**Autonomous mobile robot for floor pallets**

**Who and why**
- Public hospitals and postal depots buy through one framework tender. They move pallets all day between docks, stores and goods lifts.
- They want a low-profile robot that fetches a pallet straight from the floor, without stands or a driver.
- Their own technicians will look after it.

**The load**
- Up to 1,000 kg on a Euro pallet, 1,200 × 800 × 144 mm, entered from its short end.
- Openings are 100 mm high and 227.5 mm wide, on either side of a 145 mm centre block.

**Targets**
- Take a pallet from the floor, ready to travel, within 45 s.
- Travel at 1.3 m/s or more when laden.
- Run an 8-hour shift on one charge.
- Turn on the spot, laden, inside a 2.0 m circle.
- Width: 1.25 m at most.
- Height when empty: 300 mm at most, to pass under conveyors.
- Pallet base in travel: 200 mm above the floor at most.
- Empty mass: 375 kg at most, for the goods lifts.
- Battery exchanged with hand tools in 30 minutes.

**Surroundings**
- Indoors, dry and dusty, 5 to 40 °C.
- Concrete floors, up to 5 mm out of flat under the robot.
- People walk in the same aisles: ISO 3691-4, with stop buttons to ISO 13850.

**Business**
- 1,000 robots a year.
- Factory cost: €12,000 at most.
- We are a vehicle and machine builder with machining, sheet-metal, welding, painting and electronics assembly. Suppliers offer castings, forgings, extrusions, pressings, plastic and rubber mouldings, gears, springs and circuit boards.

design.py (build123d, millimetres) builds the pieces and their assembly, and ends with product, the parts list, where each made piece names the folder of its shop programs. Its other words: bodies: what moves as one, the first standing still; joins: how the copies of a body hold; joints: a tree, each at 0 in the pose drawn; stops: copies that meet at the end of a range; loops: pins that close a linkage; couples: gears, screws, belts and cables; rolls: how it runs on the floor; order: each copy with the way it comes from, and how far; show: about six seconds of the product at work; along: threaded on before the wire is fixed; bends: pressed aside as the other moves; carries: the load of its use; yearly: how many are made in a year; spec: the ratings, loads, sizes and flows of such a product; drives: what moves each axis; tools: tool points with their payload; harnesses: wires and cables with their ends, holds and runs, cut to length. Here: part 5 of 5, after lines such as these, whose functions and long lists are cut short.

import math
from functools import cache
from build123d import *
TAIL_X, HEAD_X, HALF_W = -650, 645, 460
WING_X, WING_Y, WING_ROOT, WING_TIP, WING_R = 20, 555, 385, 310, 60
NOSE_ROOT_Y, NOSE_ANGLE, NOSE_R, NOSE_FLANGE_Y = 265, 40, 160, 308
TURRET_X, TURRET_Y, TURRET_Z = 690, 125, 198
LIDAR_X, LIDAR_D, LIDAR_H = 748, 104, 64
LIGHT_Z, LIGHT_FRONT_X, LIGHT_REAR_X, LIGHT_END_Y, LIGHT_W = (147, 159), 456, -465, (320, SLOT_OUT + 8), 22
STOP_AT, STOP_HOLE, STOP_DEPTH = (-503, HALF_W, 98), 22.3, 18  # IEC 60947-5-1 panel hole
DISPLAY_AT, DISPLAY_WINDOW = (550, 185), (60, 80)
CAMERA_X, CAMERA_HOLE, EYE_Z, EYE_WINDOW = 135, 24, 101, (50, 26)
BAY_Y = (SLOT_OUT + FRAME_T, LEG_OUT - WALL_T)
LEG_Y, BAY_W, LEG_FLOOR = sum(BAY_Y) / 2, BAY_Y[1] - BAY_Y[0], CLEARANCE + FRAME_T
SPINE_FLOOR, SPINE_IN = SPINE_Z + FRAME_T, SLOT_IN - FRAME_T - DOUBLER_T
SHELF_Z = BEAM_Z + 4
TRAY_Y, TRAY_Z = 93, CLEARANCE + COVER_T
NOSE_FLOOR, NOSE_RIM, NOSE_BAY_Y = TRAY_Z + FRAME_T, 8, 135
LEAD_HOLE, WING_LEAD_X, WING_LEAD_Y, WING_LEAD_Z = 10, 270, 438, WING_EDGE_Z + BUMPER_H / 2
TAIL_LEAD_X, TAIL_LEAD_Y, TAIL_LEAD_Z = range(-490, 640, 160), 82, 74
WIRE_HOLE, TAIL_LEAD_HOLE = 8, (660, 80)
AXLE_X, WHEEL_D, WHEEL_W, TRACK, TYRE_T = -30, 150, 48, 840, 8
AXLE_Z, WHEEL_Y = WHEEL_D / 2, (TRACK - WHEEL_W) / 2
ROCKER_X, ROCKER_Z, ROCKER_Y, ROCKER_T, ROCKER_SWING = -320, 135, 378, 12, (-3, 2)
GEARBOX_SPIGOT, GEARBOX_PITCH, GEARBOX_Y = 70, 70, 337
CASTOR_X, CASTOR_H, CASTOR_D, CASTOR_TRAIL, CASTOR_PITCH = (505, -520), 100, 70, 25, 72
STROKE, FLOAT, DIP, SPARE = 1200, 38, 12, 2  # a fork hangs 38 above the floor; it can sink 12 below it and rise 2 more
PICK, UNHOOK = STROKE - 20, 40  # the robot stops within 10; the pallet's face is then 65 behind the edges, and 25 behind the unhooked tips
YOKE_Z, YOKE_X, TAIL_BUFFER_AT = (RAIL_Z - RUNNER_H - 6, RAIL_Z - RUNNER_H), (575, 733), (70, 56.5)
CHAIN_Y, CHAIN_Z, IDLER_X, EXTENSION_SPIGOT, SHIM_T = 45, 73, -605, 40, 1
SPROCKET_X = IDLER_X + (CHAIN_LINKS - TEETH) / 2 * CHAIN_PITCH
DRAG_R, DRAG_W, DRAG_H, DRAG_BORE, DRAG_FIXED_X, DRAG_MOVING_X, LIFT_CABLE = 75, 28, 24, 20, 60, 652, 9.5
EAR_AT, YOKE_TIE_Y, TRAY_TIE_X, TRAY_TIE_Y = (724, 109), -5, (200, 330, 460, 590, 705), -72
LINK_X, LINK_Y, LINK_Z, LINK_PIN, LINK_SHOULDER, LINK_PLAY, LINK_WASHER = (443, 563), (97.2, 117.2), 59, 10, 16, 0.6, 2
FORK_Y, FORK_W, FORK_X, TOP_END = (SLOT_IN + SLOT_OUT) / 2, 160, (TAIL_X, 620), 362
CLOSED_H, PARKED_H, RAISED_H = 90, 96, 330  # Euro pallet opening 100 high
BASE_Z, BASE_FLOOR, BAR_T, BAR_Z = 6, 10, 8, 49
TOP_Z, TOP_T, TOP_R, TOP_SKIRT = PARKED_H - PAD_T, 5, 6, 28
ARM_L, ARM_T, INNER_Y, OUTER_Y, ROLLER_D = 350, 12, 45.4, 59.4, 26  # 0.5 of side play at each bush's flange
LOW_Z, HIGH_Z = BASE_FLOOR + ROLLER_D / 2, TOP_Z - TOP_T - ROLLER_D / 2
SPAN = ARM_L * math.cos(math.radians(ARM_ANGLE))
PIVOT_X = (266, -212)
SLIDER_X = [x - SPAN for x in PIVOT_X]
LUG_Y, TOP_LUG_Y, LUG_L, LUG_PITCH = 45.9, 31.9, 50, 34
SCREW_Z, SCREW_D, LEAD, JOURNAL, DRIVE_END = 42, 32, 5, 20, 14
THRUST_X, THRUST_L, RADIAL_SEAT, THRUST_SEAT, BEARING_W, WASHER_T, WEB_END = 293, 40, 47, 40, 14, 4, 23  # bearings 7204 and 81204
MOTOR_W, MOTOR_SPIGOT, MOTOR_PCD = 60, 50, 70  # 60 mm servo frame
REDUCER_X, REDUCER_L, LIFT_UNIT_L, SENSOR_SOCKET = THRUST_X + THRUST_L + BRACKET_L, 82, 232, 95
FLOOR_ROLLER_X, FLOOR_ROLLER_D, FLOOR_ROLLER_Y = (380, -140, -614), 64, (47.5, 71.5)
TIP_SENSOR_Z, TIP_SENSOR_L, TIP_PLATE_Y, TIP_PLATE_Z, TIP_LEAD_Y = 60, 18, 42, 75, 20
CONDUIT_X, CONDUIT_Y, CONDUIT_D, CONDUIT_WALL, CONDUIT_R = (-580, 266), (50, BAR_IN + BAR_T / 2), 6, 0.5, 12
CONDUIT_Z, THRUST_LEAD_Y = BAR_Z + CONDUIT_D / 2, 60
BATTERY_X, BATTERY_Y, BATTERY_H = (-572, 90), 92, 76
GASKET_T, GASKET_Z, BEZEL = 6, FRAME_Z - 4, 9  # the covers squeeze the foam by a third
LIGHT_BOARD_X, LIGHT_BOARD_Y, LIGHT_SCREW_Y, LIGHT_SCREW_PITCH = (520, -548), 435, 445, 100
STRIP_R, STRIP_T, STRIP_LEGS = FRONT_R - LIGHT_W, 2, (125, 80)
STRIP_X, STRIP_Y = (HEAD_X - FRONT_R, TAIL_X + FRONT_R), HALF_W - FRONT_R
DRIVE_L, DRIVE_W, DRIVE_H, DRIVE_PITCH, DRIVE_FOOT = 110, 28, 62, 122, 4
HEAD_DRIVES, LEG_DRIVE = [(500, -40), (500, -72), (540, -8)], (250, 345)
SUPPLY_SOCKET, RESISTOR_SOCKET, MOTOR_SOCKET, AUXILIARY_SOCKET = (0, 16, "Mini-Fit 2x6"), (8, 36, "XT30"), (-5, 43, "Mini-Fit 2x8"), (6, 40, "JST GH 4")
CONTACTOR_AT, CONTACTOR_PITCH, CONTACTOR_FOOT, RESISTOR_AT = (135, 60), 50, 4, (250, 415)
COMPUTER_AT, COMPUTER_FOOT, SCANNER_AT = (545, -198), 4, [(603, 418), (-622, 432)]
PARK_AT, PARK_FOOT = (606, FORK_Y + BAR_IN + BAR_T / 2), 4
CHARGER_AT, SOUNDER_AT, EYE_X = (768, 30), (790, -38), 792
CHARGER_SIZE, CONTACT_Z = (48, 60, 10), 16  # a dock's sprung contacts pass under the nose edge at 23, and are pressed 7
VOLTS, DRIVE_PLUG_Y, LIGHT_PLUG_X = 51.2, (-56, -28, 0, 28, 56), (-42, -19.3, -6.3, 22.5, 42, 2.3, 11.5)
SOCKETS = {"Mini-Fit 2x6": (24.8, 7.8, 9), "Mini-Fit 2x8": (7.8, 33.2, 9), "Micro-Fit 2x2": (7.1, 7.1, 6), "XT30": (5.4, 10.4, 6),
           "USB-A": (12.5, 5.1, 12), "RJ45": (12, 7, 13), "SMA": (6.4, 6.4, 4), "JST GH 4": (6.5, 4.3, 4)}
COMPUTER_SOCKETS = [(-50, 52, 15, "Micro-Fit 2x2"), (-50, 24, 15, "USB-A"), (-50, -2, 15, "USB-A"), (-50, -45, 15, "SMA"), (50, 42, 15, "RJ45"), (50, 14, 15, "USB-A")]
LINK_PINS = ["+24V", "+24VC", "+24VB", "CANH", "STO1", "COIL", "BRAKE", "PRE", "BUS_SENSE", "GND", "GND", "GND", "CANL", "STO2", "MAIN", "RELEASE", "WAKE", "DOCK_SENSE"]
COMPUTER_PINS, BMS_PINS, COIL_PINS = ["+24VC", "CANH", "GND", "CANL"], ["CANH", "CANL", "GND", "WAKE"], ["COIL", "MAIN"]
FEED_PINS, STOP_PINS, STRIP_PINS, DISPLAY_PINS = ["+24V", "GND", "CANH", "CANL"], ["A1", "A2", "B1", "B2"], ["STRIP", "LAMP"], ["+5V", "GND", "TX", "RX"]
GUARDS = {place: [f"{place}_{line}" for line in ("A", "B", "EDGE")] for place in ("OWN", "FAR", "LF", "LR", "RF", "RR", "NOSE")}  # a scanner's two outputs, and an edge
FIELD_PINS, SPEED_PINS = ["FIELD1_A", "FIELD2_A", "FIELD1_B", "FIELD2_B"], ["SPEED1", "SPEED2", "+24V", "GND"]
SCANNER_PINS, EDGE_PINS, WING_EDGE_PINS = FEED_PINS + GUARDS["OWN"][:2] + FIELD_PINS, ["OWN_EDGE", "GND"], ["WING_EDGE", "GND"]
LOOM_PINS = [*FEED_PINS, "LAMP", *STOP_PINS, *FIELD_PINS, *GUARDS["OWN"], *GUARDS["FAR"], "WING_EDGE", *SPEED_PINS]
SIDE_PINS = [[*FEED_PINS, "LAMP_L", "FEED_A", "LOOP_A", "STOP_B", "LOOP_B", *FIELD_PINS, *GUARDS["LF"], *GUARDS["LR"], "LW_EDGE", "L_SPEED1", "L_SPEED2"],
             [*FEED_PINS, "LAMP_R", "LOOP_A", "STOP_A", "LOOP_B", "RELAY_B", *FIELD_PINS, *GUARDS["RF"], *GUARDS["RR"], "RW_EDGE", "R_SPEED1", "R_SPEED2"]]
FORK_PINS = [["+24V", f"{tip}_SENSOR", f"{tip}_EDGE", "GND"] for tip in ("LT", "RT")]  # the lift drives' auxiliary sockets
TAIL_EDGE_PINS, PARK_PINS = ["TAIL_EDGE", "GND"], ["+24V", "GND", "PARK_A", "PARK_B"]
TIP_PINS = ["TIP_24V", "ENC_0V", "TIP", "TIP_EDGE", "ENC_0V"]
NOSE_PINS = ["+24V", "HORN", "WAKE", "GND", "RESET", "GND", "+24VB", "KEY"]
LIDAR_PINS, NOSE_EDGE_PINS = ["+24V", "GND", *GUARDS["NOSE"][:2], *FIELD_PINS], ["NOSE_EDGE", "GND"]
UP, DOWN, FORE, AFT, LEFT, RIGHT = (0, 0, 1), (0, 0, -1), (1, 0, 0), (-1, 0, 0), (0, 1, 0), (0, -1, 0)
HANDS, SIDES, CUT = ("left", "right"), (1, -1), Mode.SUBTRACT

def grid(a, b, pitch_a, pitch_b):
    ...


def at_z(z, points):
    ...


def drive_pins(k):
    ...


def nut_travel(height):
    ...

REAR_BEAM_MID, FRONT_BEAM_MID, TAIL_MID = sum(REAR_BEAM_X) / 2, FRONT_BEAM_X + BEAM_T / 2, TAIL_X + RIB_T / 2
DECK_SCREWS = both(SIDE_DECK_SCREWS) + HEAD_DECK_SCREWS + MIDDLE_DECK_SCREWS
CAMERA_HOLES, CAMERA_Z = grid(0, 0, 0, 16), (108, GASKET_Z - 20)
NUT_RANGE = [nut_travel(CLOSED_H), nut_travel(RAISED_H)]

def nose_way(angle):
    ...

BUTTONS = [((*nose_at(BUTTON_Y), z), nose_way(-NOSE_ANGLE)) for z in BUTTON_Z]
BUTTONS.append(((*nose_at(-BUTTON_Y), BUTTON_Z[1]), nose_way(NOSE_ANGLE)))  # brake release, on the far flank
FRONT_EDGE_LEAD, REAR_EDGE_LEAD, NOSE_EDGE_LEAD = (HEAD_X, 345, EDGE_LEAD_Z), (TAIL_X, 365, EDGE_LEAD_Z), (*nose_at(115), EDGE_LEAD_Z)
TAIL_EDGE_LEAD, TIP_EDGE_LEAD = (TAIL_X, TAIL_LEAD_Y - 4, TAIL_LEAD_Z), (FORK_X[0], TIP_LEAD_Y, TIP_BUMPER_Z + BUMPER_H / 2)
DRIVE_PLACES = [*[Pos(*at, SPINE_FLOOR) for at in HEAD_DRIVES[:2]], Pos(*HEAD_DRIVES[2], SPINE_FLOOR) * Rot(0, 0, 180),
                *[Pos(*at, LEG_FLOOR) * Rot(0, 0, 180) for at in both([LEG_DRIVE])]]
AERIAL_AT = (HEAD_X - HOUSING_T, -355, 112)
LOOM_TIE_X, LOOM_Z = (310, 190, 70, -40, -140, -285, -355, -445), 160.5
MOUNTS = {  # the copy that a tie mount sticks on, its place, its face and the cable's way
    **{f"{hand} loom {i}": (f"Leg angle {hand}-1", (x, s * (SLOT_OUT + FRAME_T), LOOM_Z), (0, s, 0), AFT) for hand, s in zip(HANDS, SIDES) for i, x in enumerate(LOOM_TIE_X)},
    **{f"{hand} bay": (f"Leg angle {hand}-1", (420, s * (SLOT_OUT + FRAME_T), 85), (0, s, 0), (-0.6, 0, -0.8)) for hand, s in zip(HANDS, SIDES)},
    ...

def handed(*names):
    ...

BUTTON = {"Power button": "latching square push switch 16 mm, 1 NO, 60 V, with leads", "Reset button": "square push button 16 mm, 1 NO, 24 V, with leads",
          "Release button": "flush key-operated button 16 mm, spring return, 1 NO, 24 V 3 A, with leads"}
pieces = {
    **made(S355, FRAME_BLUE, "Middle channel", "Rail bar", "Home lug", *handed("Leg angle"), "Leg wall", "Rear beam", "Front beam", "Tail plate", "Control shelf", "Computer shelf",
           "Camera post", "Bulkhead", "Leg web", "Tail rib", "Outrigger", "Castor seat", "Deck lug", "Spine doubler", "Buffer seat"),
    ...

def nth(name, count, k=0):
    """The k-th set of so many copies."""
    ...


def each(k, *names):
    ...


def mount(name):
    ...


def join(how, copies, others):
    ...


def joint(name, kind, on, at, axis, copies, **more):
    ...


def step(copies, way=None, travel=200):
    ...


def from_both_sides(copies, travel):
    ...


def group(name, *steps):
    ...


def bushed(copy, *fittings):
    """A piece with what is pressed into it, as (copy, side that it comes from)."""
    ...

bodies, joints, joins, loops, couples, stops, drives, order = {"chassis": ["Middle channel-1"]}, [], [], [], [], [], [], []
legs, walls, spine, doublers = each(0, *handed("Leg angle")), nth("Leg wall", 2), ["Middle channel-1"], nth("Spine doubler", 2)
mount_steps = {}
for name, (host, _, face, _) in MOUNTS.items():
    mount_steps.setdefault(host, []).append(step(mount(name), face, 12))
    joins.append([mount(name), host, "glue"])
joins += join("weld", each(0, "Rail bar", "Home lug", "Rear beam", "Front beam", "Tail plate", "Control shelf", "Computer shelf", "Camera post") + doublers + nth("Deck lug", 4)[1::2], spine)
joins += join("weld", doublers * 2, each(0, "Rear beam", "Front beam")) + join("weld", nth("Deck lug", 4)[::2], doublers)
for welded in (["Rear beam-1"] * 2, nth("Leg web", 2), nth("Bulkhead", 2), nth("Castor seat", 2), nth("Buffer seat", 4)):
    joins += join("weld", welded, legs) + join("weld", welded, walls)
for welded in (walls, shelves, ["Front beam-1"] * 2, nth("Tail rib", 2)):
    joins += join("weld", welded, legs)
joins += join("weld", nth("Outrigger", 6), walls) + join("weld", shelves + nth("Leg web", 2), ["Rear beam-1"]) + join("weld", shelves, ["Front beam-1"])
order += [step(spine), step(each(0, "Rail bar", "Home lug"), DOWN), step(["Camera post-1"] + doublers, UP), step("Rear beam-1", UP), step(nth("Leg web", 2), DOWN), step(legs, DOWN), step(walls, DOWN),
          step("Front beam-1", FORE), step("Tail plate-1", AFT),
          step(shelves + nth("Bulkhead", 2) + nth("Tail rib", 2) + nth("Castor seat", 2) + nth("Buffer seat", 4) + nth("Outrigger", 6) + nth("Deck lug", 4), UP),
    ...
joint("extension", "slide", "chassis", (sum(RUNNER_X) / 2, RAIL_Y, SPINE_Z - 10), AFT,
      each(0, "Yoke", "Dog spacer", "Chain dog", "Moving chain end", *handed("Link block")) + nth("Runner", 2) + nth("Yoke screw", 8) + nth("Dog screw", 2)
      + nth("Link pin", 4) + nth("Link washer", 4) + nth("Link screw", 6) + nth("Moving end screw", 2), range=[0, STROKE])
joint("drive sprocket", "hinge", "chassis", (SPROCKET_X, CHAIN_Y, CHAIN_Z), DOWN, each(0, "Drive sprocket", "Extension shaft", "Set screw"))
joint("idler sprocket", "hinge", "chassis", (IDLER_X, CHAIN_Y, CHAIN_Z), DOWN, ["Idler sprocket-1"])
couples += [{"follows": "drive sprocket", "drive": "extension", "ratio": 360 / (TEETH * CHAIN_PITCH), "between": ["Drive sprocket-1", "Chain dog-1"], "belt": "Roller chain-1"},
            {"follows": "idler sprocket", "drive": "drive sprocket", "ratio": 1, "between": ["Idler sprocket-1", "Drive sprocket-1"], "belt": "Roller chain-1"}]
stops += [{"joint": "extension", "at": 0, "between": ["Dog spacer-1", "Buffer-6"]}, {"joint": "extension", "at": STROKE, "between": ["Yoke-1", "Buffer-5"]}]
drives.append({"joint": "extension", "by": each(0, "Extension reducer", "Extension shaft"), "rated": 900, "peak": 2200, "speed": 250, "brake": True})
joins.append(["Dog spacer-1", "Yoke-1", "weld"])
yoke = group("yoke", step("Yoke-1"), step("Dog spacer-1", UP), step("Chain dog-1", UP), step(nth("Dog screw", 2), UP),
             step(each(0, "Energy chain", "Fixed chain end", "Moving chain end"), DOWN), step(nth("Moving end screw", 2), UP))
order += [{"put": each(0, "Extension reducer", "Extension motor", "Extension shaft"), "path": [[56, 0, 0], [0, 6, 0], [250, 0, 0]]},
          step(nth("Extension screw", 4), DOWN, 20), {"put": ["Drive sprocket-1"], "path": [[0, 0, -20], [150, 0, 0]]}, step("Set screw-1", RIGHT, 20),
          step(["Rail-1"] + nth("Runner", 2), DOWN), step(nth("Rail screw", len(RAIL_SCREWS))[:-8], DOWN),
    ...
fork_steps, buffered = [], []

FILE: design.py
for k, (hand, s) in enumerate(zip(HANDS, SIDES)):
    out, inward = (0, s, 0), (0, -s, 0)

    # Running gear: 2.39 N m x 15 x 0.95 gives 34 N m at the wheel
    rocker, wheel, bushes = f"{hand} rocker", f"{hand} wheel", nth("Rocker bush", 2, k)
    plate, hub, pad, gusset = each(k, "Rocker plate", "Rocker hub", "Rocker pad", "Rocker gusset")
    castors = [each(2 * k + j, "Castor plate", "Castor fork", "Castor wheels") for j in (0, 1)]
    joint(rocker, "hinge", "chassis", (ROCKER_X, s * LEG_Y, ROCKER_Z), LEFT, [plate, hub, pad, gusset, castors[1][0], *bushes, *each(k, "Wheel reducer", "Wheel motor"),
          *nth("Gearbox screw", 4, k), *nth("Castor screw", 4, 2 * k + 1)], range=ROCKER_SWING, holds_by="load")  # the floor moves it
    joint(wheel, "hinge", rocker, (AXLE_X, s * TRACK / 2, AXLE_Z), LEFT, each(k, "Wheel flange", "Wheel hub", "Tyre") + nth("Wheel screw", 6, k))
    for end, on, x, castor in zip(("front", "rear"), ("chassis", rocker), CASTOR_X, castors):
        joint(f"{hand} {end} swivel", "hinge", on, (x, s * LEG_Y, CASTOR_H - 15), UP, castor[1:2])
        joint(f"{hand} {end} castor", "hinge", f"{hand} {end} swivel", (x + CASTOR_TRAIL, s * LEG_Y, CASTOR_D / 2), LEFT, castor[2:])
    joins += join("weld", [hub, pad, gusset], [plate]) + join("weld", [gusset], [hub]) + join("press", bushes, [hub]) + [[*each(k, "Tyre", "Wheel hub"), "overmould"]]
    stops += [{"joint": rocker, "at": at, "between": [plate, seat]} for at, seat in zip(ROCKER_SWING[::-1], nth("Buffer seat", 2, k))]
    buffered += [[buffer, plate] for buffer in nth("Buffer", 2, k)]
    drives.append({"joint": wheel, "by": each(k, "Wheel reducer", "Wheel flange"), "rated": 34, "peak": 75, "speed": 1146, "brake": True})
    tyred = group(f"{hand} tyred wheel", step(each(k, "Wheel hub")), {"put": each(k, "Tyre"), "in_place": "poured"})  # moulded over the bare rim
    bogie = group(f"{hand} bogie", step(plate), step(hub, out), step(gusset, inward), step(pad, DOWN), step(bushes[0], inward), step(bushes[1], out),
                  step(each(k, "Wheel reducer", "Wheel motor", "Wheel flange"), inward), step(nth("Gearbox screw", 4, k), out), step(tyred, out),
                  step(nth("Wheel screw", 6, k), out), step(castors[1], DOWN), step(nth("Castor screw", 4, 2 * k + 1), UP))
    order += [step(bogie, UP), step(each(k, "Rocker pin"), out), step(each(k, "Pin keeper"), DOWN), step(nth("Keeper screw", 2, k), out),
              step(castors[0], DOWN), step(nth("Castor screw", 4, 2 * k), UP)]

    # Fork: 1.91 N m x 20 x 0.92 on a lead of 5 at 90 % gives 39.7 kN at the nut; the drive limits the peak to two thirds of what the screw bears.
    # Parked, the top hangs on its ears, so the lift moves the base: float and lift then run together
    base, lift, screw, top, y = f"{hand} float", f"{hand} lift", f"{hand} lift screw", f"{hand} fork top", s * FORK_Y
    floor, thrust, bars = each(k, "Fork floor"), each(k, "Thrust block"), nth("Side bar", 2, k)
    pivot_pins, axles, trunnions, gimbal = nth("Pivot pin", 4, k), nth("Roller axle", 6, k), nth("Trunnion", 4, k), nth("Gimbal bush", 2, k)
    base_lugs = nth("Pivot lug", 4, k) + nth("Axle lug", 6, k)
    joint(base, "slide", "extension", (sum(LINK_X) / 2, s * (LINK_Y[1] + BAR_T / 2), LINK_Z), UP,
          floor + thrust + bars + pivot_pins + axles + base_lugs + nth("Tenon screw", 4, k) + nth("Reducer screw", 4, k) + nth("Tip screw", 2, k) + [mount(f"{hand} bracket")]
          + each(k, "Tip plate", "Conduit", "Motor bracket", "Lift reducer", "Lift motor", "Radial bearing outer ring", "Thrust bearing seat", "Tip sensor", "Tip safety edge"),
          range=[-FLOAT - DIP, SPARE], after={"extension": UNHOOK}, holds_by="load")
    joint(lift, "slide", base, (SLIDER_X[0], y, SCREW_Z + FLOAT), FORE, each(k, "Nut slider", "Root slider", "Tail slider", *handed("Tie bar"), "Ball nut")
          + gimbal + trunnions + nth("Tie screw", 8, k) + nth("Flange screw", 6, k), range=NUT_RANGE)
    joint(screw, "hinge", base, (THRUST_X, y, SCREW_Z + FLOAT), FORE,
          each(k, "Ball screw", "Radial bearing inner ring", "Thrust bearing rollers", "Lock nut", "Coupling", "Lift shaft"))
    couples.append({"follows": screw, "drive": lift, "ratio": -360 / LEAD, "between": each(k, "Ball screw", "Ball nut"), "unit": True})
    drives.append({"joint": lift, "by": each(k, "Lift reducer", "Lift shaft"), "rated": 39700, "peak": 55000, "speed": 12.5, "brake": True})
    stops += [{"joint": base, "at": at, "between": [bars[1 - k], f"Link pin-{2 * k + 1}"]} for at in (-FLOAT - DIP, SPARE)]
    joins += join("weld", bars + each(k, "Tip plate") + base_lugs, floor) + [[*each(k, "Tip safety edge", "Tip plate"), "glue"]]
    joins += join("solder", each(k, "Conduit"), bars[:1])  # silver brazed by torch, in short stitches
    joins += join("weld", nth("Fork pad", 2, k), each(k, "Fork top"))
    joins += join("press", pivot_pins + axles, bars * 5) + join("press", trunnions, each(k, "Root slider", "Tail slider"))
    for i, roller in enumerate(nth("Floor roller", 6, k)):
        joint(f"{hand} floor roller {i + 1}", "hinge", base, (FLOOR_ROLLER_X[i // 2], y + SIDES[i % 2] * sum(FLOOR_ROLLER_Y) / 2, FLOOR_ROLLER_D / 2 + FLOAT), LEFT, [roller])
    ties = [bushed(tie, (bush, way)) for tie, bush, way in zip(each(k, *handed("Tie bar")), gimbal, (LEFT, RIGHT))]
    scissor_steps = [step(ties[0]), step(each(k, "Nut slider", "Root slider", "Tail slider"), RIGHT), step(ties[1], RIGHT),
                     *from_both_sides(trunnions, 60), step(nth("Tie screw", 4, 2 * k), LEFT), step(nth("Tie screw", 4, 2 * k + 1), RIGHT),
                     step(each(k, "Ball screw", "Ball nut"), FORE), step(nth("Flange screw", 6, k), FORE, 40)]
    for j, end in enumerate(("root", "tip")):
        n, inner, outer = 2 * k + j, f"{hand} {end} inner arms", f"{hand} {end} outer arms"
        inner_arms, outer_arms, lugs = nth("Scissor arm", 2, n), nth("Scissor arm", 2, n + 4), nth("Top lug", 2, n)
        rollers, roller_bushes = [nth(name, 2, n) + nth(name, 2, n + 4) for name in ("Scissor roller", "Roller bush")]
        joint(inner, "hinge", lift, (SLIDER_X[j], y, LOW_Z + FLOAT), RIGHT, inner_arms + nth("Foot bush", 2, n) + nth("Centre bush", 2, n) + each(n, "Top shaft"))
        joint(outer, "hinge", base, (PIVOT_X[j], y, LOW_Z + FLOAT), LEFT, outer_arms + nth("Foot bush", 2, n + 4) + nth("Centre pin", 2, n) + each(n, "Roller shaft"))
        loops.append({"between": [inner, outer], "at": (PIVOT_X[j] - SPAN / 2, y, (LOW_Z + HIGH_Z) / 2 + FLOAT), "axis": LEFT})
        for i, (on, lane, z) in enumerate([(lift, OUTER_Y, LOW_Z)] * 2 + [(outer, LUG_Y, HIGH_Z)] * 2):
            joint(f"{hand} {end} roller {i + 1}", "hinge", on, (SLIDER_X[j], y + SIDES[i % 2] * (lane + ARM_T / 2), z + FLOAT), LEFT, [rollers[i], roller_bushes[i]])
        joins += join("press", inner_arms, each(n, "Top shaft")) + join("press", outer_arms, each(n, "Roller shaft"))
        ways = ((RIGHT, LEFT), (LEFT, RIGHT))
        inners = [bushed(a, (f, w[0]), (c, w[1])) for a, f, c, w in zip(inner_arms, nth("Foot bush", 2, n), nth("Centre bush", 2, n), ways)]
        outers = [bushed(a, (f, w[0]), (c, w[0])) for a, f, c, w in zip(outer_arms, nth("Foot bush", 2, n + 4), nth("Centre pin", 2, n), ways)]
        wheels = [bushed(r, (b, w)) for r, b, w in zip(rollers, roller_bushes, ways[0] + ways[1])]
        eyes = [bushed(lug, (b, w)) for lug, b, w in zip(lugs, nth("Lug bush", 2, n), ways[1])]
        scissor_steps += [step(inners[0], LEFT), step(eyes[0], UP), step(each(n, "Top shaft"), RIGHT), step(eyes[1], RIGHT), step(inners[1], RIGHT),
                          step(wheels[0], LEFT), step(wheels[1], RIGHT), step(outers[0], LEFT), step(wheels[2], UP), step(each(n, "Roller shaft"), RIGHT),
                          step(wheels[3], RIGHT), step(outers[1], RIGHT)]
    joint(top, "hinge", f"{hand} root inner arms", (PIVOT_X[0], y, HIGH_Z + FLOAT), LEFT,
          each(k, "Fork top") + nth("Fork pad", 2, k) + nth("Top lug", 4, k) + nth("Lug bush", 4, k) + nth("Top screw", 8, k))
    loops.append({"between": [top, f"{hand} tip inner arms"], "at": (PIVOT_X[1], y, HIGH_Z + FLOAT), "axis": LEFT})
    scissors = group(f"{hand} scissors", *scissor_steps)
    lid = group(f"{hand} padded top", step(each(k, "Fork top")), step(nth("Fork pad", 2, k), UP))
    housing = group(f"{hand} bearing block", step(thrust), step(each(k, "Radial bearing outer ring", "Radial bearing inner ring"), AFT, 60))
    bracket = group(f"{hand} bracket", step(each(k, "Motor bracket")), *mount_steps.pop(f"Motor bracket-{k + 1}"))
    link_pins = [group(f"washered {pin.lower()}", step(pin), step(washer, inward, 40)) for pin, washer in zip(nth("Link pin", 2, k), nth("Link washer", 2, k))]
    frame = group(f"{hand} fork base", step(floor), step(base_lugs + each(k, "Tip plate"), UP), *from_both_sides(bars, 50), step(each(k, "Conduit"), UP),
                  step(housing, UP), step(nth("Tenon screw", 4, k), UP),
                  step(f"Link block {hand}-1", inward), *[step(pin, out, 50) for pin in link_pins])
    fork = group(f"{hand} fork", step(scissors), {**step(frame, DOWN), "aside": {f"Ball screw-{k + 1}": [-80, 0, 0]}},  # the screw is wound back, then into its bearing
                 *from_both_sides(pivot_pins, 60), step(nth("Floor roller", 6, k)[:4], UP), step(nth("Floor roller", 6, k)[4:], (-0.2, 0, 1)), *from_both_sides(axles, 60),
                 step(each(k, "Thrust bearing seat", "Thrust bearing rollers"), FORE, 80), step(each(k, "Lock nut"), FORE, 60), step(each(k, "Coupling"), FORE, 60),
                 step(bracket, FORE, 80), step(each(k, "Lift reducer", "Lift motor", "Lift shaft"), FORE, 300),
                 step(nth("Reducer screw", 4, k), FORE, 300), {"put": each(k, "Tip sensor"), "path": [[8, 0, 0], [0, 0, 100]]}, step(nth("Tip screw", 2, k), AFT),
                 step(each(k, "Tip safety edge"), AFT))
    fork_steps += [step(fork, AFT, 1300), step(nth("Link screw", 3, k), DOWN, 60), step(lid, UP), step(nth("Top screw", 8, k), UP)]

# Electrics
joins += [["Tail safety edge-1", "Tail plate-1", "glue"]] + join("glue", nth("Wing safety edge", 2), nth("Wing rim", 2))
joins += join("glue", nth("Wall liner", 2), legs) + join("glue", nth("Spine liner", 2), doublers) + join("glue", ["Grommet-1"], spine)
joins += join("glue", nth("Nose liner", 2), ["Front beam-1"]) + join("glue", nth("Beam liner", 4), ["Rear beam-1"])
order += [step(nth("Wall liner", 2) + nth("Spine liner", 2), LEFT, 15), step(nth("Nose liner", 2), FORE, 30), step(nth("Beam liner", 4), AFT, 50),
          *mount_steps.pop("Middle channel-1"), *mount_steps.pop("Front beam-1"), step("Tail safety edge-1", AFT), step("Chain tray-1", DOWN), step(nth("Tray screw", 2) + nth("Fixed end screw", 2), DOWN),
          step(nth("Code camera", 2), UP), step(nth("Sensor screw", 4), FORE, 40), step("Depth camera-1", UP),
          *[step(each(k, "Corner scanner", "Corner scanner window"), UP) for k in range(4)], step(nth("Sensor screw", 14)[4:], DOWN, 20),
          step(each(0, "Battery", "Contactor", "Computer", "Park sensor") + nth("Servo drive", 5) + nth("Brake resistor", 2) + nth("Board standoff", 11), UP),
          step(nth("Battery screw", 4) + nth("Foot screw", 20) + nth("Foot screw", 26)[24:], UP), step(each(0, "Power board", "Control board"), UP),
          step(nth("Display standoff", 4), UP), step(nth("Board screw", 7), UP, 30)]
joins += [["Display gasket-1", "Display-1", "glue"], ["Camera gasket-1", "Code camera-2", "glue"]]
order += [fit for host, fits in mount_steps.items() if host != "Nose top-1" for fit in fits]
order += fork_steps  # the fork cables are tied into the tray while the slots are empty

# Covers; the nose is TIG welded, and wired on the bench through its open back
joins += join("weld", each(0, "Nose top", "Turret base", "Nose floor"), ["Nose skin-1"]) + [["Turret base-1", "Nose top-1", "weld"]]
joins += [["Nose safety edge-1", "Nose skin-1", "glue"], ["Aerial-1", "Front housing right-1", "glue"]]
nose = group("nose", step("Nose skin-1"), step(each(0, "Nose top", "Nose floor"), AFT), step("Turret base-1", UP),
             step(each(0, "Navigation scanner", "Navigation scanner window"), UP), step(nth("Turret screw", 4), DOWN),
             step("Sounder-1", AFT), {"put": ["Charge block-1"] + nth("Charge contact", 2), "path": [[0, 0, 20], [-200, 0, 0]]}, step(nth("Foot screw", 4, 5), UP, 20),
             *[fit for name, (_, out) in zip(BUTTON, BUTTONS) for fit in (step(f"{name}-1", out), step(f"{name} nut-1", -out, 40))],
             *mount_steps["Nose top-1"], step("Nose safety edge-1", FORE))
order += [step(nose, FORE), step(nth("Tray screw", 2, 1), DOWN)]
for k, (hand, s) in enumerate(zip(HANDS, SIDES)):
    out, inward = (0, s, 0), (0, -s, 0)
    for j, (end, way) in enumerate((("Front", 1), ("Rear", -1))):
        housing, edge, guide, n = f"{end} housing {hand}-1", f"{end} safety edge {hand}-1", f"{end} light guide-{k + 1}", 2 * k + j
        sleeves = [nth("Corner sleeve", 2, 4 * j + 2 * i + k) for i in (0, 1)]
        joins += join("glue", [guide, edge], [housing]) + join("glue", each(n, "Light strip"), [guide]) + join("press", sleeves[0] + sleeves[1], [housing])
        extras = [step(each(k, "Emergency stop body", "Emergency stop head"), out), step(each(k, "Emergency stop nut"), inward)] if j else [step("Aerial-1", AFT)] * k
        corner = group(f"{hand} {end.lower()} corner", step(housing), step(sleeves[0], out), step(sleeves[1], (way, 0, 0)), step(guide, (way, s, 0)),
                       step(each(n, "Light strip"), (-way, -s, 0)), step(each(n, "Light board"), DOWN), step(nth("Light screw", 2, n), DOWN), *extras, step(edge, (way, s, 0)))
        order += [step(corner, (way, s, 0)), step(nth("Corner screw", 2, 4 * j + k), out), step(nth("Corner screw", 2, 4 * j + 2 + k), (way, 0, 0))]
        if not j:
            order.insert(-4, step(f"Side panel {hand}-1", out))
    order += [step(nth("Panel screw", 7, k)[:4], out, 20), step(each(k, "Wing rim"), out), step(nth("Panel screw", 7, k)[4:] + each(k, "Wing safety edge"), out)]
order += [step("Display-1", UP), step(nth("Board screw", 11)[7:], UP, 30), step(each(0, "Display gasket", "Camera gasket"), UP),
          step(each(0, *handed("Side deck"), "Middle deck", "Head cover"), UP), step(nth("Deck screw", len(DECK_SCREWS)), UP)]

# Wiring
# BAT     51.2 V from the battery (slow 50 A fuse and service isolator in the pack): contactor, precharge, converters.
#         The latching button on the nose switches the pack's output on and off, by WAKE.
# DOCK    56.8 V, 20 A from the dock, through two ideal diodes in series and 25 A, as CHARGE, to the pack's own charging port and nowhere else:
#         a robot that is switched off or isolated is dead on the dock too. The contacts are never fed by the pack, and DOCK_SENSE proves it.
# BUS     51.2 V behind the contactor, 36 A, and 72 A for the last second of a full-torque start: a fuse and a plug for each of the five
#         servo drives, 18 A and 40 A peak on three 13 A contacts a pole. It is precharged through a PTC, and only while COIL is live.
# +24VB   1.6 A: through both stop relays, as BRAKE, the brakes of the wheels with those of either the extension (30 W) or the lifts (38 W).
#         RELEASE feeds the wheel brakes alone, so that a stopped robot can be pushed: it passes the key and one switch of each controller, in series.
#         Each closes its switch only for a key that is turned after the wheels have stood for 2 s; KEY or RELEASE live at any other time is a stop.
#         One hybrid cable from each drive carries its motor's phases (two cores each), brake and encoder;
#         a wheel's also the encoder's second track, which only passes through the drive, and a lift's the tip's sensor and edge.
# +24VC   1.6 A, 32 W drawn: drive logic and computer, which feeds the three cameras by USB and reads the navigation scanner by Ethernet.
# +24V    1.6 A, 38 W drawn: control board, relay and contactor coils, scanners, speed tracks, park and tip sensors, lights, sounder; 5 V and 3.3 V are made from it.
# Stop    Both stop switches lie in two loops of opposite polarity, each with a force-guided relay; these drop STO1, STO2, the contactor
#         and BRAKE. Two controllers read the relays back, and keep them off until the reset button is pressed and let go.
# Guards  Each scanner has two lines, high while its field is clear, and each of the ten edges one with an end resistor: a broken wire, a pulled plug
#         or a lost supply is a stop. A scanner starts a braking ramp on the motors, after which the relays drop; an edge drops them at once.
#         After a reset the robot may creep away from a pressed edge.
# Fields  Fast ahead, slow ahead, astern or turning, and picking. Each controller chooses for itself and drives one line of both input pairs, so that
#         the scanners stop the robot if they differ. The first has the wheels' speeds from the drives, the second from the encoders' second tracks;
#         each reads one line of the park sensor. Both check the braking ramp, and allow 0.3 m/s at most astern, in turning or with the forks unparked.
# Others  Each braking resistor hangs on a wheel drive's chopper. The four light boards are alike, so each has one or two sockets spare.
SIDE_LENGTHS = {"wheel supply": [210, 170, 130], "wheel motor": [390], "rear loom": [325, 121, 121, 111, 102, 146, 70.1, 91, 155, 140], "front edge": [205, 28],
                "front light": [36], "rear light": [36], "fork tip": [136, 120, 828, 48, 75, 90]}
CUT_LENGTHS = {
    "Battery": [65], "Battery data": [110], "Battery charge": [150], "Contactor": [85], "Contactor coil": [60], "Charger": [180, 91, 91, 245], "Control link": [255, 85],
    "Computer": [210, 190], "Display": [75], "Park sensor": [40], "Right lift supply": [100], "Left lift supply": [100], "Extension supply": [135], "Extension motor": [145],
    "Aerial": [145, 145], "Scanner data": [245], "Depth camera": [270], "Code cameras": [120, 115, 101, 195, 80, 105],
    "Nose edge": [110, 190], "Scanner supply": [130, 140], "Nose": [155, 220, 175, 85, 105, 115], "Tail edge": [95, 85, *[160.5] * 7, 162],
    **{f"{side} {name}": lengths for side in ("Left", "Right") for name, lengths in SIDE_LENGTHS.items()},
    "Left resistor": [125], "Left front loom": [245], "Left front scanner": [195], "Left rear scanner": [155], "Left rear edge": [185, 24], "Left stop": [95],
    "Right resistor": [115], "Right front loom": [200, 245, 205, 55, 90], "Right front scanner": [160], "Right rear scanner": [195], "Right rear edge": [195, 24], "Right stop": [115],
    "Left wing edge": [135, 122, 180], "Right wing edge": [115, 122, 180],
    "Forks": [230, 116, 131, 131, 131, 130, 867, 77, 130, 108, 112, 160, 105, 147],
}
COLOURS = {"GND": "black", "CANH": "yellow", "CANL": "green", "STO1": "orange", "STO2": "violet", "BRAKE": "blue", "LAMP": "grey"}
USB = {"kind": "USB cable", "d": 3.5, "amps": 0.5}
ON_BENCH, NOSE_ON = {"after": "Nose safety edge-1"}, {"after": "@nose"}
THREADED = {"fitted_in_place": True}  # the housing goes on after the leads are drawn in
harnesses = []


def on_board(copy, ref):
    return {"board": copy, "ref": ref, "keyed": "by housing colour and branch length"}


def on_unit(copy, at, out, by="lead"):
    return {"on": copy, "by": by, "at": tuple(at), "out": tuple(out), "row": UP if tuple(out)[1] else LEFT}


def on_drive(n, y, z, by, end=1):
    place, (width, height, _) = Plane(DRIVE_PLACES[n - 1]), SOCKETS[by]
    return on_unit(f"Servo drive-{n}", place.from_local_coords((end * DRIVE_L / 2, y, z)), [round(end * v) for v in place.x_dir], by) | {"row": UP if height > width else LEFT}


def on_computer(k):
    x, y, z, by = COMPUTER_SOCKETS[k]
    return on_unit("Computer-1", (COMPUTER_AT[0] + x, COMPUTER_AT[1] + y, SHELF_Z + z), FORE if x > 0 else AFT, by)


def tied(d, *names):
    return {name: {"tie": mount(name), "at": tuple(Vector(at) + Vector(face) * (4 + d / 2)), "along": way}
            for name in names for _, at, face, way in [MOUNTS[name]]}


def straight(nets, size, amps, far=None, to="b", first=1, far_first=1):
    """Wires from end a, pin for pin."""
    return [[net if net == other else f"{net}>{other}", f"a.{first + k}", f"{to}.{far_first + k}",
             f"{size} {COLOURS.get(net, 'red' if net == nets[0] or net[0] == '+' else 'white')}", amps] for k, (net, other) in enumerate(zip(nets, far or nets))]


def drive_supply(k, size, amps):
    nets = drive_pins(k)
    return [heavy if net in (nets[0], "GND") else light for net, heavy, light in zip(nets, straight(nets, f"{size} silicone", amps / 3), straight(nets, "AWG22", 0.5))]


def servo_cable(d, mm2, amps, more=()):
    cores = [*[(phase, f"{colour} {mm2} mm2", amps / 2) for phase, colour in zip("UUVVWW", ["brown"] * 2 + ["black"] * 2 + ["grey"] * 2)],
             ("BRAKE+", "red 0.25 mm2", 0.4), ("BRAKE-", "blue 0.25 mm2", 0.4),
             *[(net, f"{colour} 0.14 mm2", 0.1) for net, colour in zip(["SCREEN", "ENC_5V", "ENC_0V", "DATA+", "DATA-", *more],
                                                                       ["grey", "red", "black", "yellow", "green", "brown", "blue", "white"])]]
    return {"kind": f"6x{mm2} screened hybrid robot cable", "d": d, "cores": [[net, str(k + 1), str(k + 1), *rest] for k, (net, *rest) in enumerate(cores)]}


def harness(name, ends, runs, holds=None, **more):
    lengths = iter(CUT_LENGTHS.get(name, ()))
    runs = [run if isinstance(run, dict) else {"via": run} for run in runs]
    for run in runs:
        run["via"] = [v for stop in run["via"][:-1] for v in ([stop, next(lengths, 0)] if isinstance(stop, str) else [stop])] + run["via"][-1:]
    harnesses.append({"name": name, "after": "Wing safety edge-2", "ends": ends, "holds": holds or {}, "runs": runs, **more})


def loom(name, a, way, b, wires, d=5, **more):
    harness(name, {"a": a, "b": b}, [{"via": ["a", *way, "b"], "cover": "twisted"}], tied(d, *[w for w in way if w in MOUNTS]), wires=wires, **more)


def jacketed(wires, d):
    """The same connections as the numbered cores of one cable."""
    mm2 = {"AWG28": 0.08, "AWG26": 0.14, "AWG22": 0.34}[wires[0][3].split()[0]]
    return {"kind": f"{len(wires)}x{mm2} paired control cable", "d": d, "from": "a", "to": wires[0][2].split(".")[0],
            "cores": [[net, near.split(".")[1], far.split(".")[1], size.split()[-1], amps] for net, near, far, size, amps in wires]}


def multicore(name, a, way, b, wires, d, **more):
    cable(name, a, way, b, jacketed(wires, d), holds=tied(d, *[w for w in way if w in MOUNTS]), **more)


def branch(name, way, end, nets, d, first):
    """One more cable in the last harness, from that pin of its end a onward."""
    trunk = harnesses[-1]
    laid = sum(isinstance(stop, str) for run in trunk["runs"] for stop in run["via"][1:])
    trunk["ends"][name] = end
    trunk["runs"].append({"via": [way[0], CUT_LENGTHS[trunk["name"]][laid], *way[1:], name]})
    trunk["cables"].append(jacketed(straight(nets, "AWG26", 0.1, to=name, first=first), d))


def loom_pin(net):
    return LOOM_PINS.index(net) + 1


def cable(name, a, way, b, kind, **more):
    harness(name, {"a": a, "b": b}, [["a", *way, "b"]], cables=[{**kind, "from": "a", "to": "b"}], **more)


power, control, stud_z = "Power board-1", "Control board-1", SPINE_FLOOR + 50
loom("Battery", on_board(power, "J1"), [], on_unit("Battery-1", (BATTERY_X[1], -54, 112), FORE),
     [["GND", "a.1", "b.1", "AWG10 silicone black", 40], ["BAT", "a.2", "b.2", "AWG10 silicone red", 40]])
loom("Battery data", on_board(power, "J4"), [(158, -32, 132)], on_unit("Battery-1", (BATTERY_X[1], -30, 135), FORE), straight(BMS_PINS, "AWG26", 0.1))
loom("Battery charge", on_board(power, "J7"), [(184, 52, 152), (160, 31, 153)], on_unit("Battery-1", (BATTERY_X[1], 30, 150), FORE),
     [["GND", "a.1", "b.1", "AWG14 silicone black", 20], ["CHARGE", "a.2", "b.2", "AWG14 silicone red", 20]])
loom("Contactor", on_board(power, "J2"), [(182, 48, 134)], {"on": "Contactor-1", "by": "ring M5", "at": (*CONTACTOR_AT, stud_z), "out": FORE, "row": UP,
     "pins": {str(k + 1): at for k, at in enumerate(at_z(stud_z, grid(*CONTACTOR_AT, 0, 18)))}}, straight(["BAT", "BUS"], "AWG10 silicone", 36))
loom("Contactor coil", on_board(power, "J3"), [(160, 28, 104), (166, 45, 118)], on_unit("Contactor-1", (CONTACTOR_AT[0] + 19.5, CONTACTOR_AT[1], 118), FORE),
     straight(COIL_PINS, "AWG24", 0.2))
loom("Charger", on_board(power, "J5") | NOSE_ON, [(305, 78, 146), (345, 84, 118), "charger 0", "charger 1", "charger 2", (640, 84, 112), (735, 84, 112), (772, 55, 88)],
     on_unit("Charge block-1", (CHARGER_AT[0] + 10, CHARGER_AT[1] + 15, NOSE_FLOOR + CHARGER_SIZE[2]), UP),
     [["GND", "a.1", "b.1", "AWG14 silicone black", 20], ["DOCK", "a.2", "b.2", "AWG14 silicone red", 20]], 7.5, **ON_BENCH)
for hold in harnesses[-1]["holds"].values():
    hold |= NOSE_ON
multicore("Control link", on_board(power, "J6") | THREADED, [(305, 30, 142), (360, 62, 144), (410, 66, 144), (438, 102, 140), "link", (452, 175, 136)], on_board(control, "J1"),
          straight(LINK_PINS, "AWG22", 1.6), 9)
multicore("Computer", on_board(control, "J4"), [(462, 150, 150), (446, 102, 145), "upper beam", (446, -102, 145), (455, -140, 142)], on_computer(0), straight(COMPUTER_PINS, "AWG22", 1), 4.8)
loom("Display", on_board(control, "J6"), [(550, 276, 146)], on_unit("Display-1", (DISPLAY_AT[0], DISPLAY_AT[1] + DISPLAY_WINDOW[1] / 2 + BEZEL, 157.5), LEFT),
     straight(DISPLAY_PINS, "AWG26", 0.2), after="Display-1")
loom("Park sensor", on_board(control, "J10"), [(578, 273, 138)], on_unit("Park sensor-1", (PARK_AT[0] - 7, PARK_AT[1], SHELF_Z + 15), AFT), straight(PARK_PINS, "AWG26", 0.1))
multicore("Tail edge", on_board(control, "J9") | THREADED | {"after": control},
          [(644, 143, 136), (650, 126, 130), "tail riser", (656, 90, 98), (*TAIL_LEAD_HOLE, SPINE_FLOOR), (654, TAIL_LEAD_Y, 76), *[f"tail {i}" for i in range(len(TAIL_LEAD_X))][::-1], (-615, TAIL_LEAD_Y, 76)],
          on_unit("Tail safety edge-1", TAIL_EDGE_LEAD, FORE) | {"pitch": 1.2}, straight(TAIL_EDGE_PINS, "AWG26", 0.1), 3, after="Tail safety edge-1")
for name, k, n, end in (("Right lift", 1, 2, -1), ("Left lift", 2, 1, -1), ("Extension", 3, 3, 1)):
    loom(f"{name} supply", on_board(power, f"J{k + 11}"), [], on_drive(n, *SUPPLY_SOCKET, end=end), drive_supply(k, "AWG18", 15))
cable("Extension motor", on_drive(3, *MOTOR_SOCKET), [(436, 28, 128), (466, 60, 124)],
      on_unit("Extension motor-1", (SPROCKET_X - 204, CHAIN_Y + 18, SPINE_FLOOR + 35), AFT), servo_cable(8, 0.5, 10))
cable("Aerial", on_computer(3), [(452, -265, 142), (452, -295, 141), "aerial", (590, -345, 122)], on_unit("Aerial-1", Vector(AERIAL_AT) - (5, 0, 0), AFT),
      {"kind": "coax", "d": 1.8}, holds=tied(2, "aerial"))
cable("Scanner data", on_computer(4) | NOSE_ON, [(655, -150, 140), (690, -90, 150), (722, -30, 152)], on_unit("Navigation scanner-1", (LIDAR_X - 6, -4, TURRET_Z - 2), DOWN),
      {"kind": "Cat6", "d": 4.5}, **ON_BENCH)
cable("Depth camera", on_computer(5), [(660, -175, 135), (690, -125, 114), (725, -65, 102), (745, -25, 101)],
      on_unit("Depth camera-1", (EYE_X - 14, -12, SPINE_FLOOR + 14), AFT), USB, after=control)
harness("Code cameras", {"a": on_computer(1), "b": on_computer(2), **{f"camera {k + 1}": on_unit(f"Code camera-{k + 1}", (CAMERA_X, -15, z + 6), RIGHT) for k, z in enumerate(CAMERA_Z)}},
        [["camera 1", (145, -60, 128), "cameras 0"], ["camera 2", (145, -60, 152), "cameras 0"],
         ["cameras 0", "cameras 1", (360, -68, 144), (410, -66, 144), (435, -95, 143), "fan"], ["fan", (442, -166, 143), "a"], ["fan", (436, -182, 146), "b"]],
        {**tied(7, "cameras 0", "cameras 1"), "fan": {"at": (435, -125, 144), "along": RIGHT}}, cables=[{**USB, "from": "camera 1", "to": "a"}, {**USB, "from": "camera 2", "to": "b"}])

nose_ends = {"sounder": on_unit("Sounder-1", (SOUNDER_AT[0], SOUNDER_AT[1] - 6, NOSE_FLOOR + 30), UP),
             **{name.split()[0].lower(): on_unit(f"{name}-1", Vector(at) - out * 24, -out) for name, (at, out) in zip(BUTTON, BUTTONS)}}
loom("Nose edge", on_board(control, "J7") | NOSE_ON, [(645, 188, 140), "nose edge", (738, 112, 130), (755, 98, 55)],
     on_unit("Nose safety edge-1", NOSE_EDGE_LEAD, -nose_way(NOSE_ANGLE)), straight(NOSE_EDGE_PINS, "AWG26", 0.1), 2, **ON_BENCH)
multicore("Scanner supply", on_board(control, "J8") | NOSE_ON, [(645, 155, 140), "nose scanner", (735, 15, 160)],
          on_unit("Navigation scanner-1", (LIDAR_X + 4, 7, TURRET_Z - 2), DOWN), straight(LIDAR_PINS, "AWG26", 0.4), 5, **ON_BENCH)
harness("Nose", {"a": on_board(control, "J5") | NOSE_ON, **nose_ends},
        [{"via": ["a", (650, 172, 140), "nose left", (772, 30, 152), (772, -35, 154), "nose right"], "cover": "ties"},
         ["nose right", (728, -98, 146), (770, -92, 125), (788, -55, 95), "sounder"], ["nose right", (710, -110, 152), "power"], ["nose right", (706, -108, 130), "reset"],
         ["nose left", (724, 84, 140), (700, 108, 114), "release"]], tied(3, "nose left", "nose right"),
        wires=[w for k, (end, amps) in enumerate(zip(nose_ends, (0.1, 0.1, 0.1, 0.9))) for w in straight(NOSE_PINS[2 * k:2 * k + 2], "AWG26", amps, to=end, first=2 * k + 1)],
        **ON_BENCH)

drag_z = TRAY_Z + DRAG_H / 2
fork_ends, fork_cables = {}, []
fork_holds = {"gather": {"at": (670, TRAY_TIE_Y, 132), "along": FORE},
              **{f"tray {i}": {"tie": "Chain tray-1", "at": (x, TRAY_TIE_Y, TRAY_Z + LIFT_CABLE), "along": AFT} for i, x in enumerate(TRAY_TIE_X)},
              "fixed": {"by": "Fixed chain end-1", "at": (DRAG_FIXED_X + 12, -DRAG_R, drag_z), "along": AFT},
              "moving": {"by": "Moving chain end-1", "at": (DRAG_MOVING_X + 12, DRAG_R, drag_z), "along": AFT},
              "yoke": {"tie": "Yoke-1", "at": (YOKE_X[1] + LIFT_CABLE / 2, YOKE_TIE_Y, YOKE_Z[0] + 2), "along": RIGHT},
              "left ear": {"tie": "Yoke-1", "at": (*EAR_AT, YOKE_Z[0] - LIFT_CABLE / 2), "along": (0.3, 0.95, 0)},
              "right ear": {"tie": "Yoke-1", "at": (EAR_AT[0], -EAR_AT[1], YOKE_Z[1] + LIFT_CABLE / 2), "along": (-0.55, -0.83, 0)}}
fork_runs = [{"via": ["gather", (735, TRAY_TIE_Y, 130), (772, TRAY_TIE_Y, 84), (745, TRAY_TIE_Y, 43), "tray 4", "tray 3", "tray 2", "tray 1", "tray 0", "fixed"], "cover": "ties"},
             {"via": ["fixed", "moving"], "chain": True},
             ["moving", "left ear"], ["moving", (718, 58, 44), (734, 28, 52), "yoke", "right ear"]]

for k, (hand, s) in enumerate(zip(HANDS, SIDES)):
    side, inward, front, rear, n = hand.capitalize(), (0, -s, 0), f"Light board-{2 * k + 1}", f"Light board-{2 * k + 2}", 4 + k
    aft_plug, fore_plug = ("J1", "J5")[::s]

    def sided(*way):
        return [w if isinstance(w, str) else (w[0], s * w[1], w[2]) for w in way]

    def before_plug(j, plug):
        return LIGHT_BOARD_X[j] + s * LIGHT_PLUG_X[plug], 406, 146

    loom(f"{side} wheel supply", on_board(power, f"J{15 - 4 * k}"), sided((392, 62, 110), (416, 76, 122), (425, 103, 136), f"{hand} shelf",
         (425, 292, 138), (430, 312, 118), f"{hand} bay", (387, 325, 56)),
         on_drive(n, *SUPPLY_SOCKET, end=-1), drive_supply(4 - 4 * k, "AWG16", 18), 10)
    cable(f"{side} wheel motor", on_drive(n, *MOTOR_SOCKET), sided((118, 342, 100), (45, 338, 140), (-70, 337, 142)),
          on_unit(f"Wheel motor-{k + 1}", (AXLE_X - 145, s * GEARBOX_Y, AXLE_Z + 53), FORE), servo_cable(10.5, 1.25, 18, SPEED_PINS[:3]))
    loom(f"{side} resistor", on_drive(n, *RESISTOR_SOCKET), sided((158, 360, 48)),
         on_unit(f"Brake resistor-{k + 1}", (RESISTOR_AT[0] - DRIVE_L / 2, s * RESISTOR_AT[1], LEG_FLOOR + 14), AFT), straight(["DUMP+", "DUMP-"], "AWG16 silicone", 4))
    multicore(f"{side} front loom", on_board(control, f"J{2 + k}"), [(470, 138, 140), (456, 102, 143), "lower beam", (450, -102, 134), (430, -170, 132), "crossing"] * k
              + sided((440, 270, 140), (440, 300, 141), (472, 370, 148)), on_board(front, aft_plug), straight(SIDE_PINS[k], "AWG26", 0.3, LOOM_PINS), 7.4)
    for lift, pins in enumerate(FORK_PINS * k, 1):  # both tips' sensors and edges join the loom that passes the lift drives
        branch(f"tip {lift}", ["lower beam", (414, HEAD_DRIVES[lift - 1][1] + 12, 138)], on_drive(lift, *AUXILIARY_SOCKET, end=-1), pins, 3.6, len(SIDE_PINS[k]) + 4 * lift - 3)
    multicore(f"{side} rear loom", on_board(front, fore_plug) | THREADED,
              sided((545, 360, 156), (470, 322, 156), (REAR_BEAM_MID, 314, 146), *[f"{hand} loom {i}" for i in range(len(LOOM_TIE_X))], (-495, 340, 159), (-506, 385, 156)),
              on_board(rear, fore_plug), straight(LOOM_PINS[:loom_pin("OWN_A") - 1], "AWG26", 0.3)
              + straight(GUARDS["FAR"], "AWG26", 0.1, GUARDS["OWN"], first=loom_pin("FAR_A"), far_first=loom_pin("OWN_A")), 6.4)
    branch("speed", sided(f"{hand} loom 0", (340, 312, 135), (342, 334, 92)), on_drive(n, *AUXILIARY_SOCKET, end=-1), SPEED_PINS, 3.6, loom_pin("SPEED1"))
    multicore(f"{side} wing edge", on_board(front, "J7") | THREADED,
              sided(before_plug(0, 6), (504, 396, 134), (478, 428, 132), f"{hand} wing 0", (REAR_BEAM_MID, WING_LEAD_Y, WING_LEAD_Z), f"{hand} wing 1",
                    (WING_LEAD_X + 12, 434, WING_LEAD_Z), (WING_LEAD_X, BAY_Y[1], WING_LEAD_Z)),
              on_unit(f"Wing safety edge-{k + 1}", (WING_LEAD_X, s * WING_Y, WING_LEAD_Z), inward) | {"row": FORE, "pitch": 1.2}, straight(WING_EDGE_PINS, "AWG26", 0.1), 3)
    for j, (end, copy, edge_at, edge_way, edge_path, scanner_path) in enumerate((
            ("Front", front, FRONT_EDGE_LEAD, AFT, [(570, 365, 132), (592, 345, 60)], [(575, 385, 128), (603, 376, 75)]),
            ("Rear", rear, REAR_EDGE_LEAD, FORE, [(-585, 398, 142), (-604, 378, 95), (-604, 366, 55)], [(-585, 406, 138), (-614, 392, 105), (-622, 388, 70)]))):
        x, y = SCANNER_AT[j]
        multicore(f"{side} {end.lower()} scanner", on_board(copy, "J2"), sided(before_plug(j, 1), *scanner_path),
                  on_unit(f"Corner scanner-{2 * k + j + 1}", (x, s * (y - 21), 52), inward), straight(SCANNER_PINS, "AWG26", 0.1), 5.2)
        loom(f"{side} {end.lower()} edge", on_board(copy, "J3"), sided(before_plug(j, 2), *edge_path, f"{hand} {end.lower()} floor"),
             {**on_unit(f"{end} safety edge {hand}-1", sided(edge_at)[0], edge_way), "pitch": 1.2}, straight(EDGE_PINS, "AWG26", 0.1), 2)
        loom(f"{side} {end.lower()} light", on_board(copy, "J6"), [],
             on_unit(f"Light strip-{2 * k + j + 1}", (LIGHT_BOARD_X[j] + s * LIGHT_PLUG_X[3], s * (STRIP_Y + STRIP_R - STRIP_T), LIGHT_Z[1] - 3), inward) | {"row": FORE},
             straight(STRIP_PINS, "AWG26", 0.1), after=f"Light screw-{4 * k + 2 * j + 2}")
    loom(f"{side} stop", on_board(rear, "J4"), sided(before_plug(1, 3), (-526, 426, 139), (-506, 432, 115)),
         on_unit(f"Emergency stop body-{k + 1}", (STOP_AT[0], s * (HALF_W - STOP_DEPTH), STOP_AT[2]), inward), straight(STOP_PINS, "AWG26", 0.1))

    y, (tip, root), (mouth, lane) = s * FORK_Y, CONDUIT_X, CONDUIT_Y

    def in_fork(*way):
        return [(p[0], y + p[1], (p[2] if len(p) > 2 else CONDUIT_Z) + FLOAT) for p in way]

    harness(f"{side} fork tip",
            {"a": on_unit(f"Lift motor-{k + 1}", *in_fork((REDUCER_X + SENSOR_SOCKET, MOTOR_W / 2, SCREW_Z)), LEFT, "JST PH 5") | THREADED,
             "sensor": on_unit(f"Tip sensor-{k + 1}", *in_fork((FORK_X[0] + TOP_T + TIP_SENSOR_L, 0, TIP_SENSOR_Z)), FORE),
             "edge": on_unit(f"Tip safety edge-{k + 1}", *in_fork(TIP_EDGE_LEAD), FORE) | {"pitch": 1.2}},
            [{"via": ["a", *in_fork((470, 48, 45), (425, 37)), f"{hand} bracket", *in_fork((THRUST_X + THRUST_L, THRUST_LEAD_Y - 2), (THRUST_X, THRUST_LEAD_Y + 1), (root, lane)), "root"],
              "cover": "shrink"},
             {"via": ["root", "tip"], "in": f"Conduit-{k + 1}"},
             ["tip", *in_fork((tip + 3.5, lane - 3.5), (tip, mouth + 2)), "fan"],
             ["fan", *in_fork((tip - 14, 4, 58)), "sensor"], ["fan", *in_fork((tip - 14, 16, 42), (tip - 34, 19, 31)), "edge"]],
            {**{end: {"by": f"Conduit-{k + 1}", "at": in_fork((x, lane))[0], "along": AFT} for end, x in (("root", root - 3), ("tip", tip + CONDUIT_R + 3))},
             "fan": {"at": in_fork((tip - 2, mouth - 14))[0], "along": RIGHT}, **tied(4, f"{hand} bracket")},
            cables=[jacketed(straight(TIP_PINS[:3], "AWG28", 0.1, to="sensor"), 2.2), jacketed(straight(TIP_PINS[3:], "AWG28", 0.1, to="edge", first=4), 2)], after=f"Tip safety edge-{k + 1}")
    fork_ends |= {f"{hand} drive": on_drive(k + 1, *MOTOR_SOCKET) | THREADED,
                  f"{hand} motor": on_unit(f"Lift motor-{k + 1}", (REDUCER_X + LIFT_UNIT_L, y, SCREW_Z + FLOAT), FORE, MOTOR_SOCKET[2]) | {"after": f"@{hand} fork"}}
    fork_runs += [[f"{hand} drive", "gather"], [f"{hand} ear", *sided((695, 178, 68)), f"{hand} motor"]]
    fork_cables.append({**servo_cable(LIFT_CABLE, 0.75, 12, ["TIP_24V", "TIP", "TIP_EDGE"]), "from": f"{hand} drive", "to": f"{hand} motor"})
harness("Forks", fork_ends, fork_runs, fork_holds, cables=fork_cables, after=control)


def forks(seconds, height, sink=None):
    move = {f"{hand} lift": nut_travel(height) for hand in HANDS}
    return {"move": move if sink is None else {**move, **{f"{hand} float": -sink for hand in HANDS}}, "seconds": seconds}


PAYLOAD_KG, UNHOOKED_H = 1000, PARKED_H + FLOAT + 6
product = {
    "name": "Autonomous pallet robot",
    "yearly": 1000,
    "pieces": pieces, "bodies": bodies, "joins": joins, "joints": joints, "loops": loops, "couples": couples, "stops": stops,
    "drives": drives, "order": order, "harnesses": harnesses,
    "tools": [{"on": f"Fork top-{k + 1}", "at": ((FORK_X[0] + TOP_END) / 2, s * FORK_Y, TOP_Z + FLOAT), "payload_kg": PAYLOAD_KG / 2} for k, s in enumerate(SIDES)],
    "rolls": {"along": FORE, "wheels": [[f"{hand} wheel", f"Tyre-{k + 1}"] for k, hand in enumerate(HANDS)]
              + [[f"{hand} {end} castor", f"Castor wheels-{2 * k + j + 1}"] for k, hand in enumerate(HANDS) for j, end in enumerate(("front", "rear"))]},
    "bends": buffered,
    "carries": [{"on": each(0, *handed("Side deck"), "Middle deck"), "newtons": 9.81 * PAYLOAD_KG}],
    # One pick: unhook the forks, run them out, lift, back the chassis under the standing pallet, set it down and hang the forks up
    "show": [forks(0.4, UNHOOKED_H, FLOAT), {"move": {"extension": UNHOOK}, "seconds": 0.2}, forks(0.3, CLOSED_H),
             {"move": {"extension": PICK}, "seconds": 1.1}, forks(1.1, RAISED_H), {"move": {"extension": 0, "roll": -PICK}, "light": True, "seconds": 1.6},
             forks(0.8, UNHOOKED_H), forks(0.5, PARKED_H, 0)],
    "spec": {"grams": 320000, "volts": VOLTS, "run_hours": 8},
}
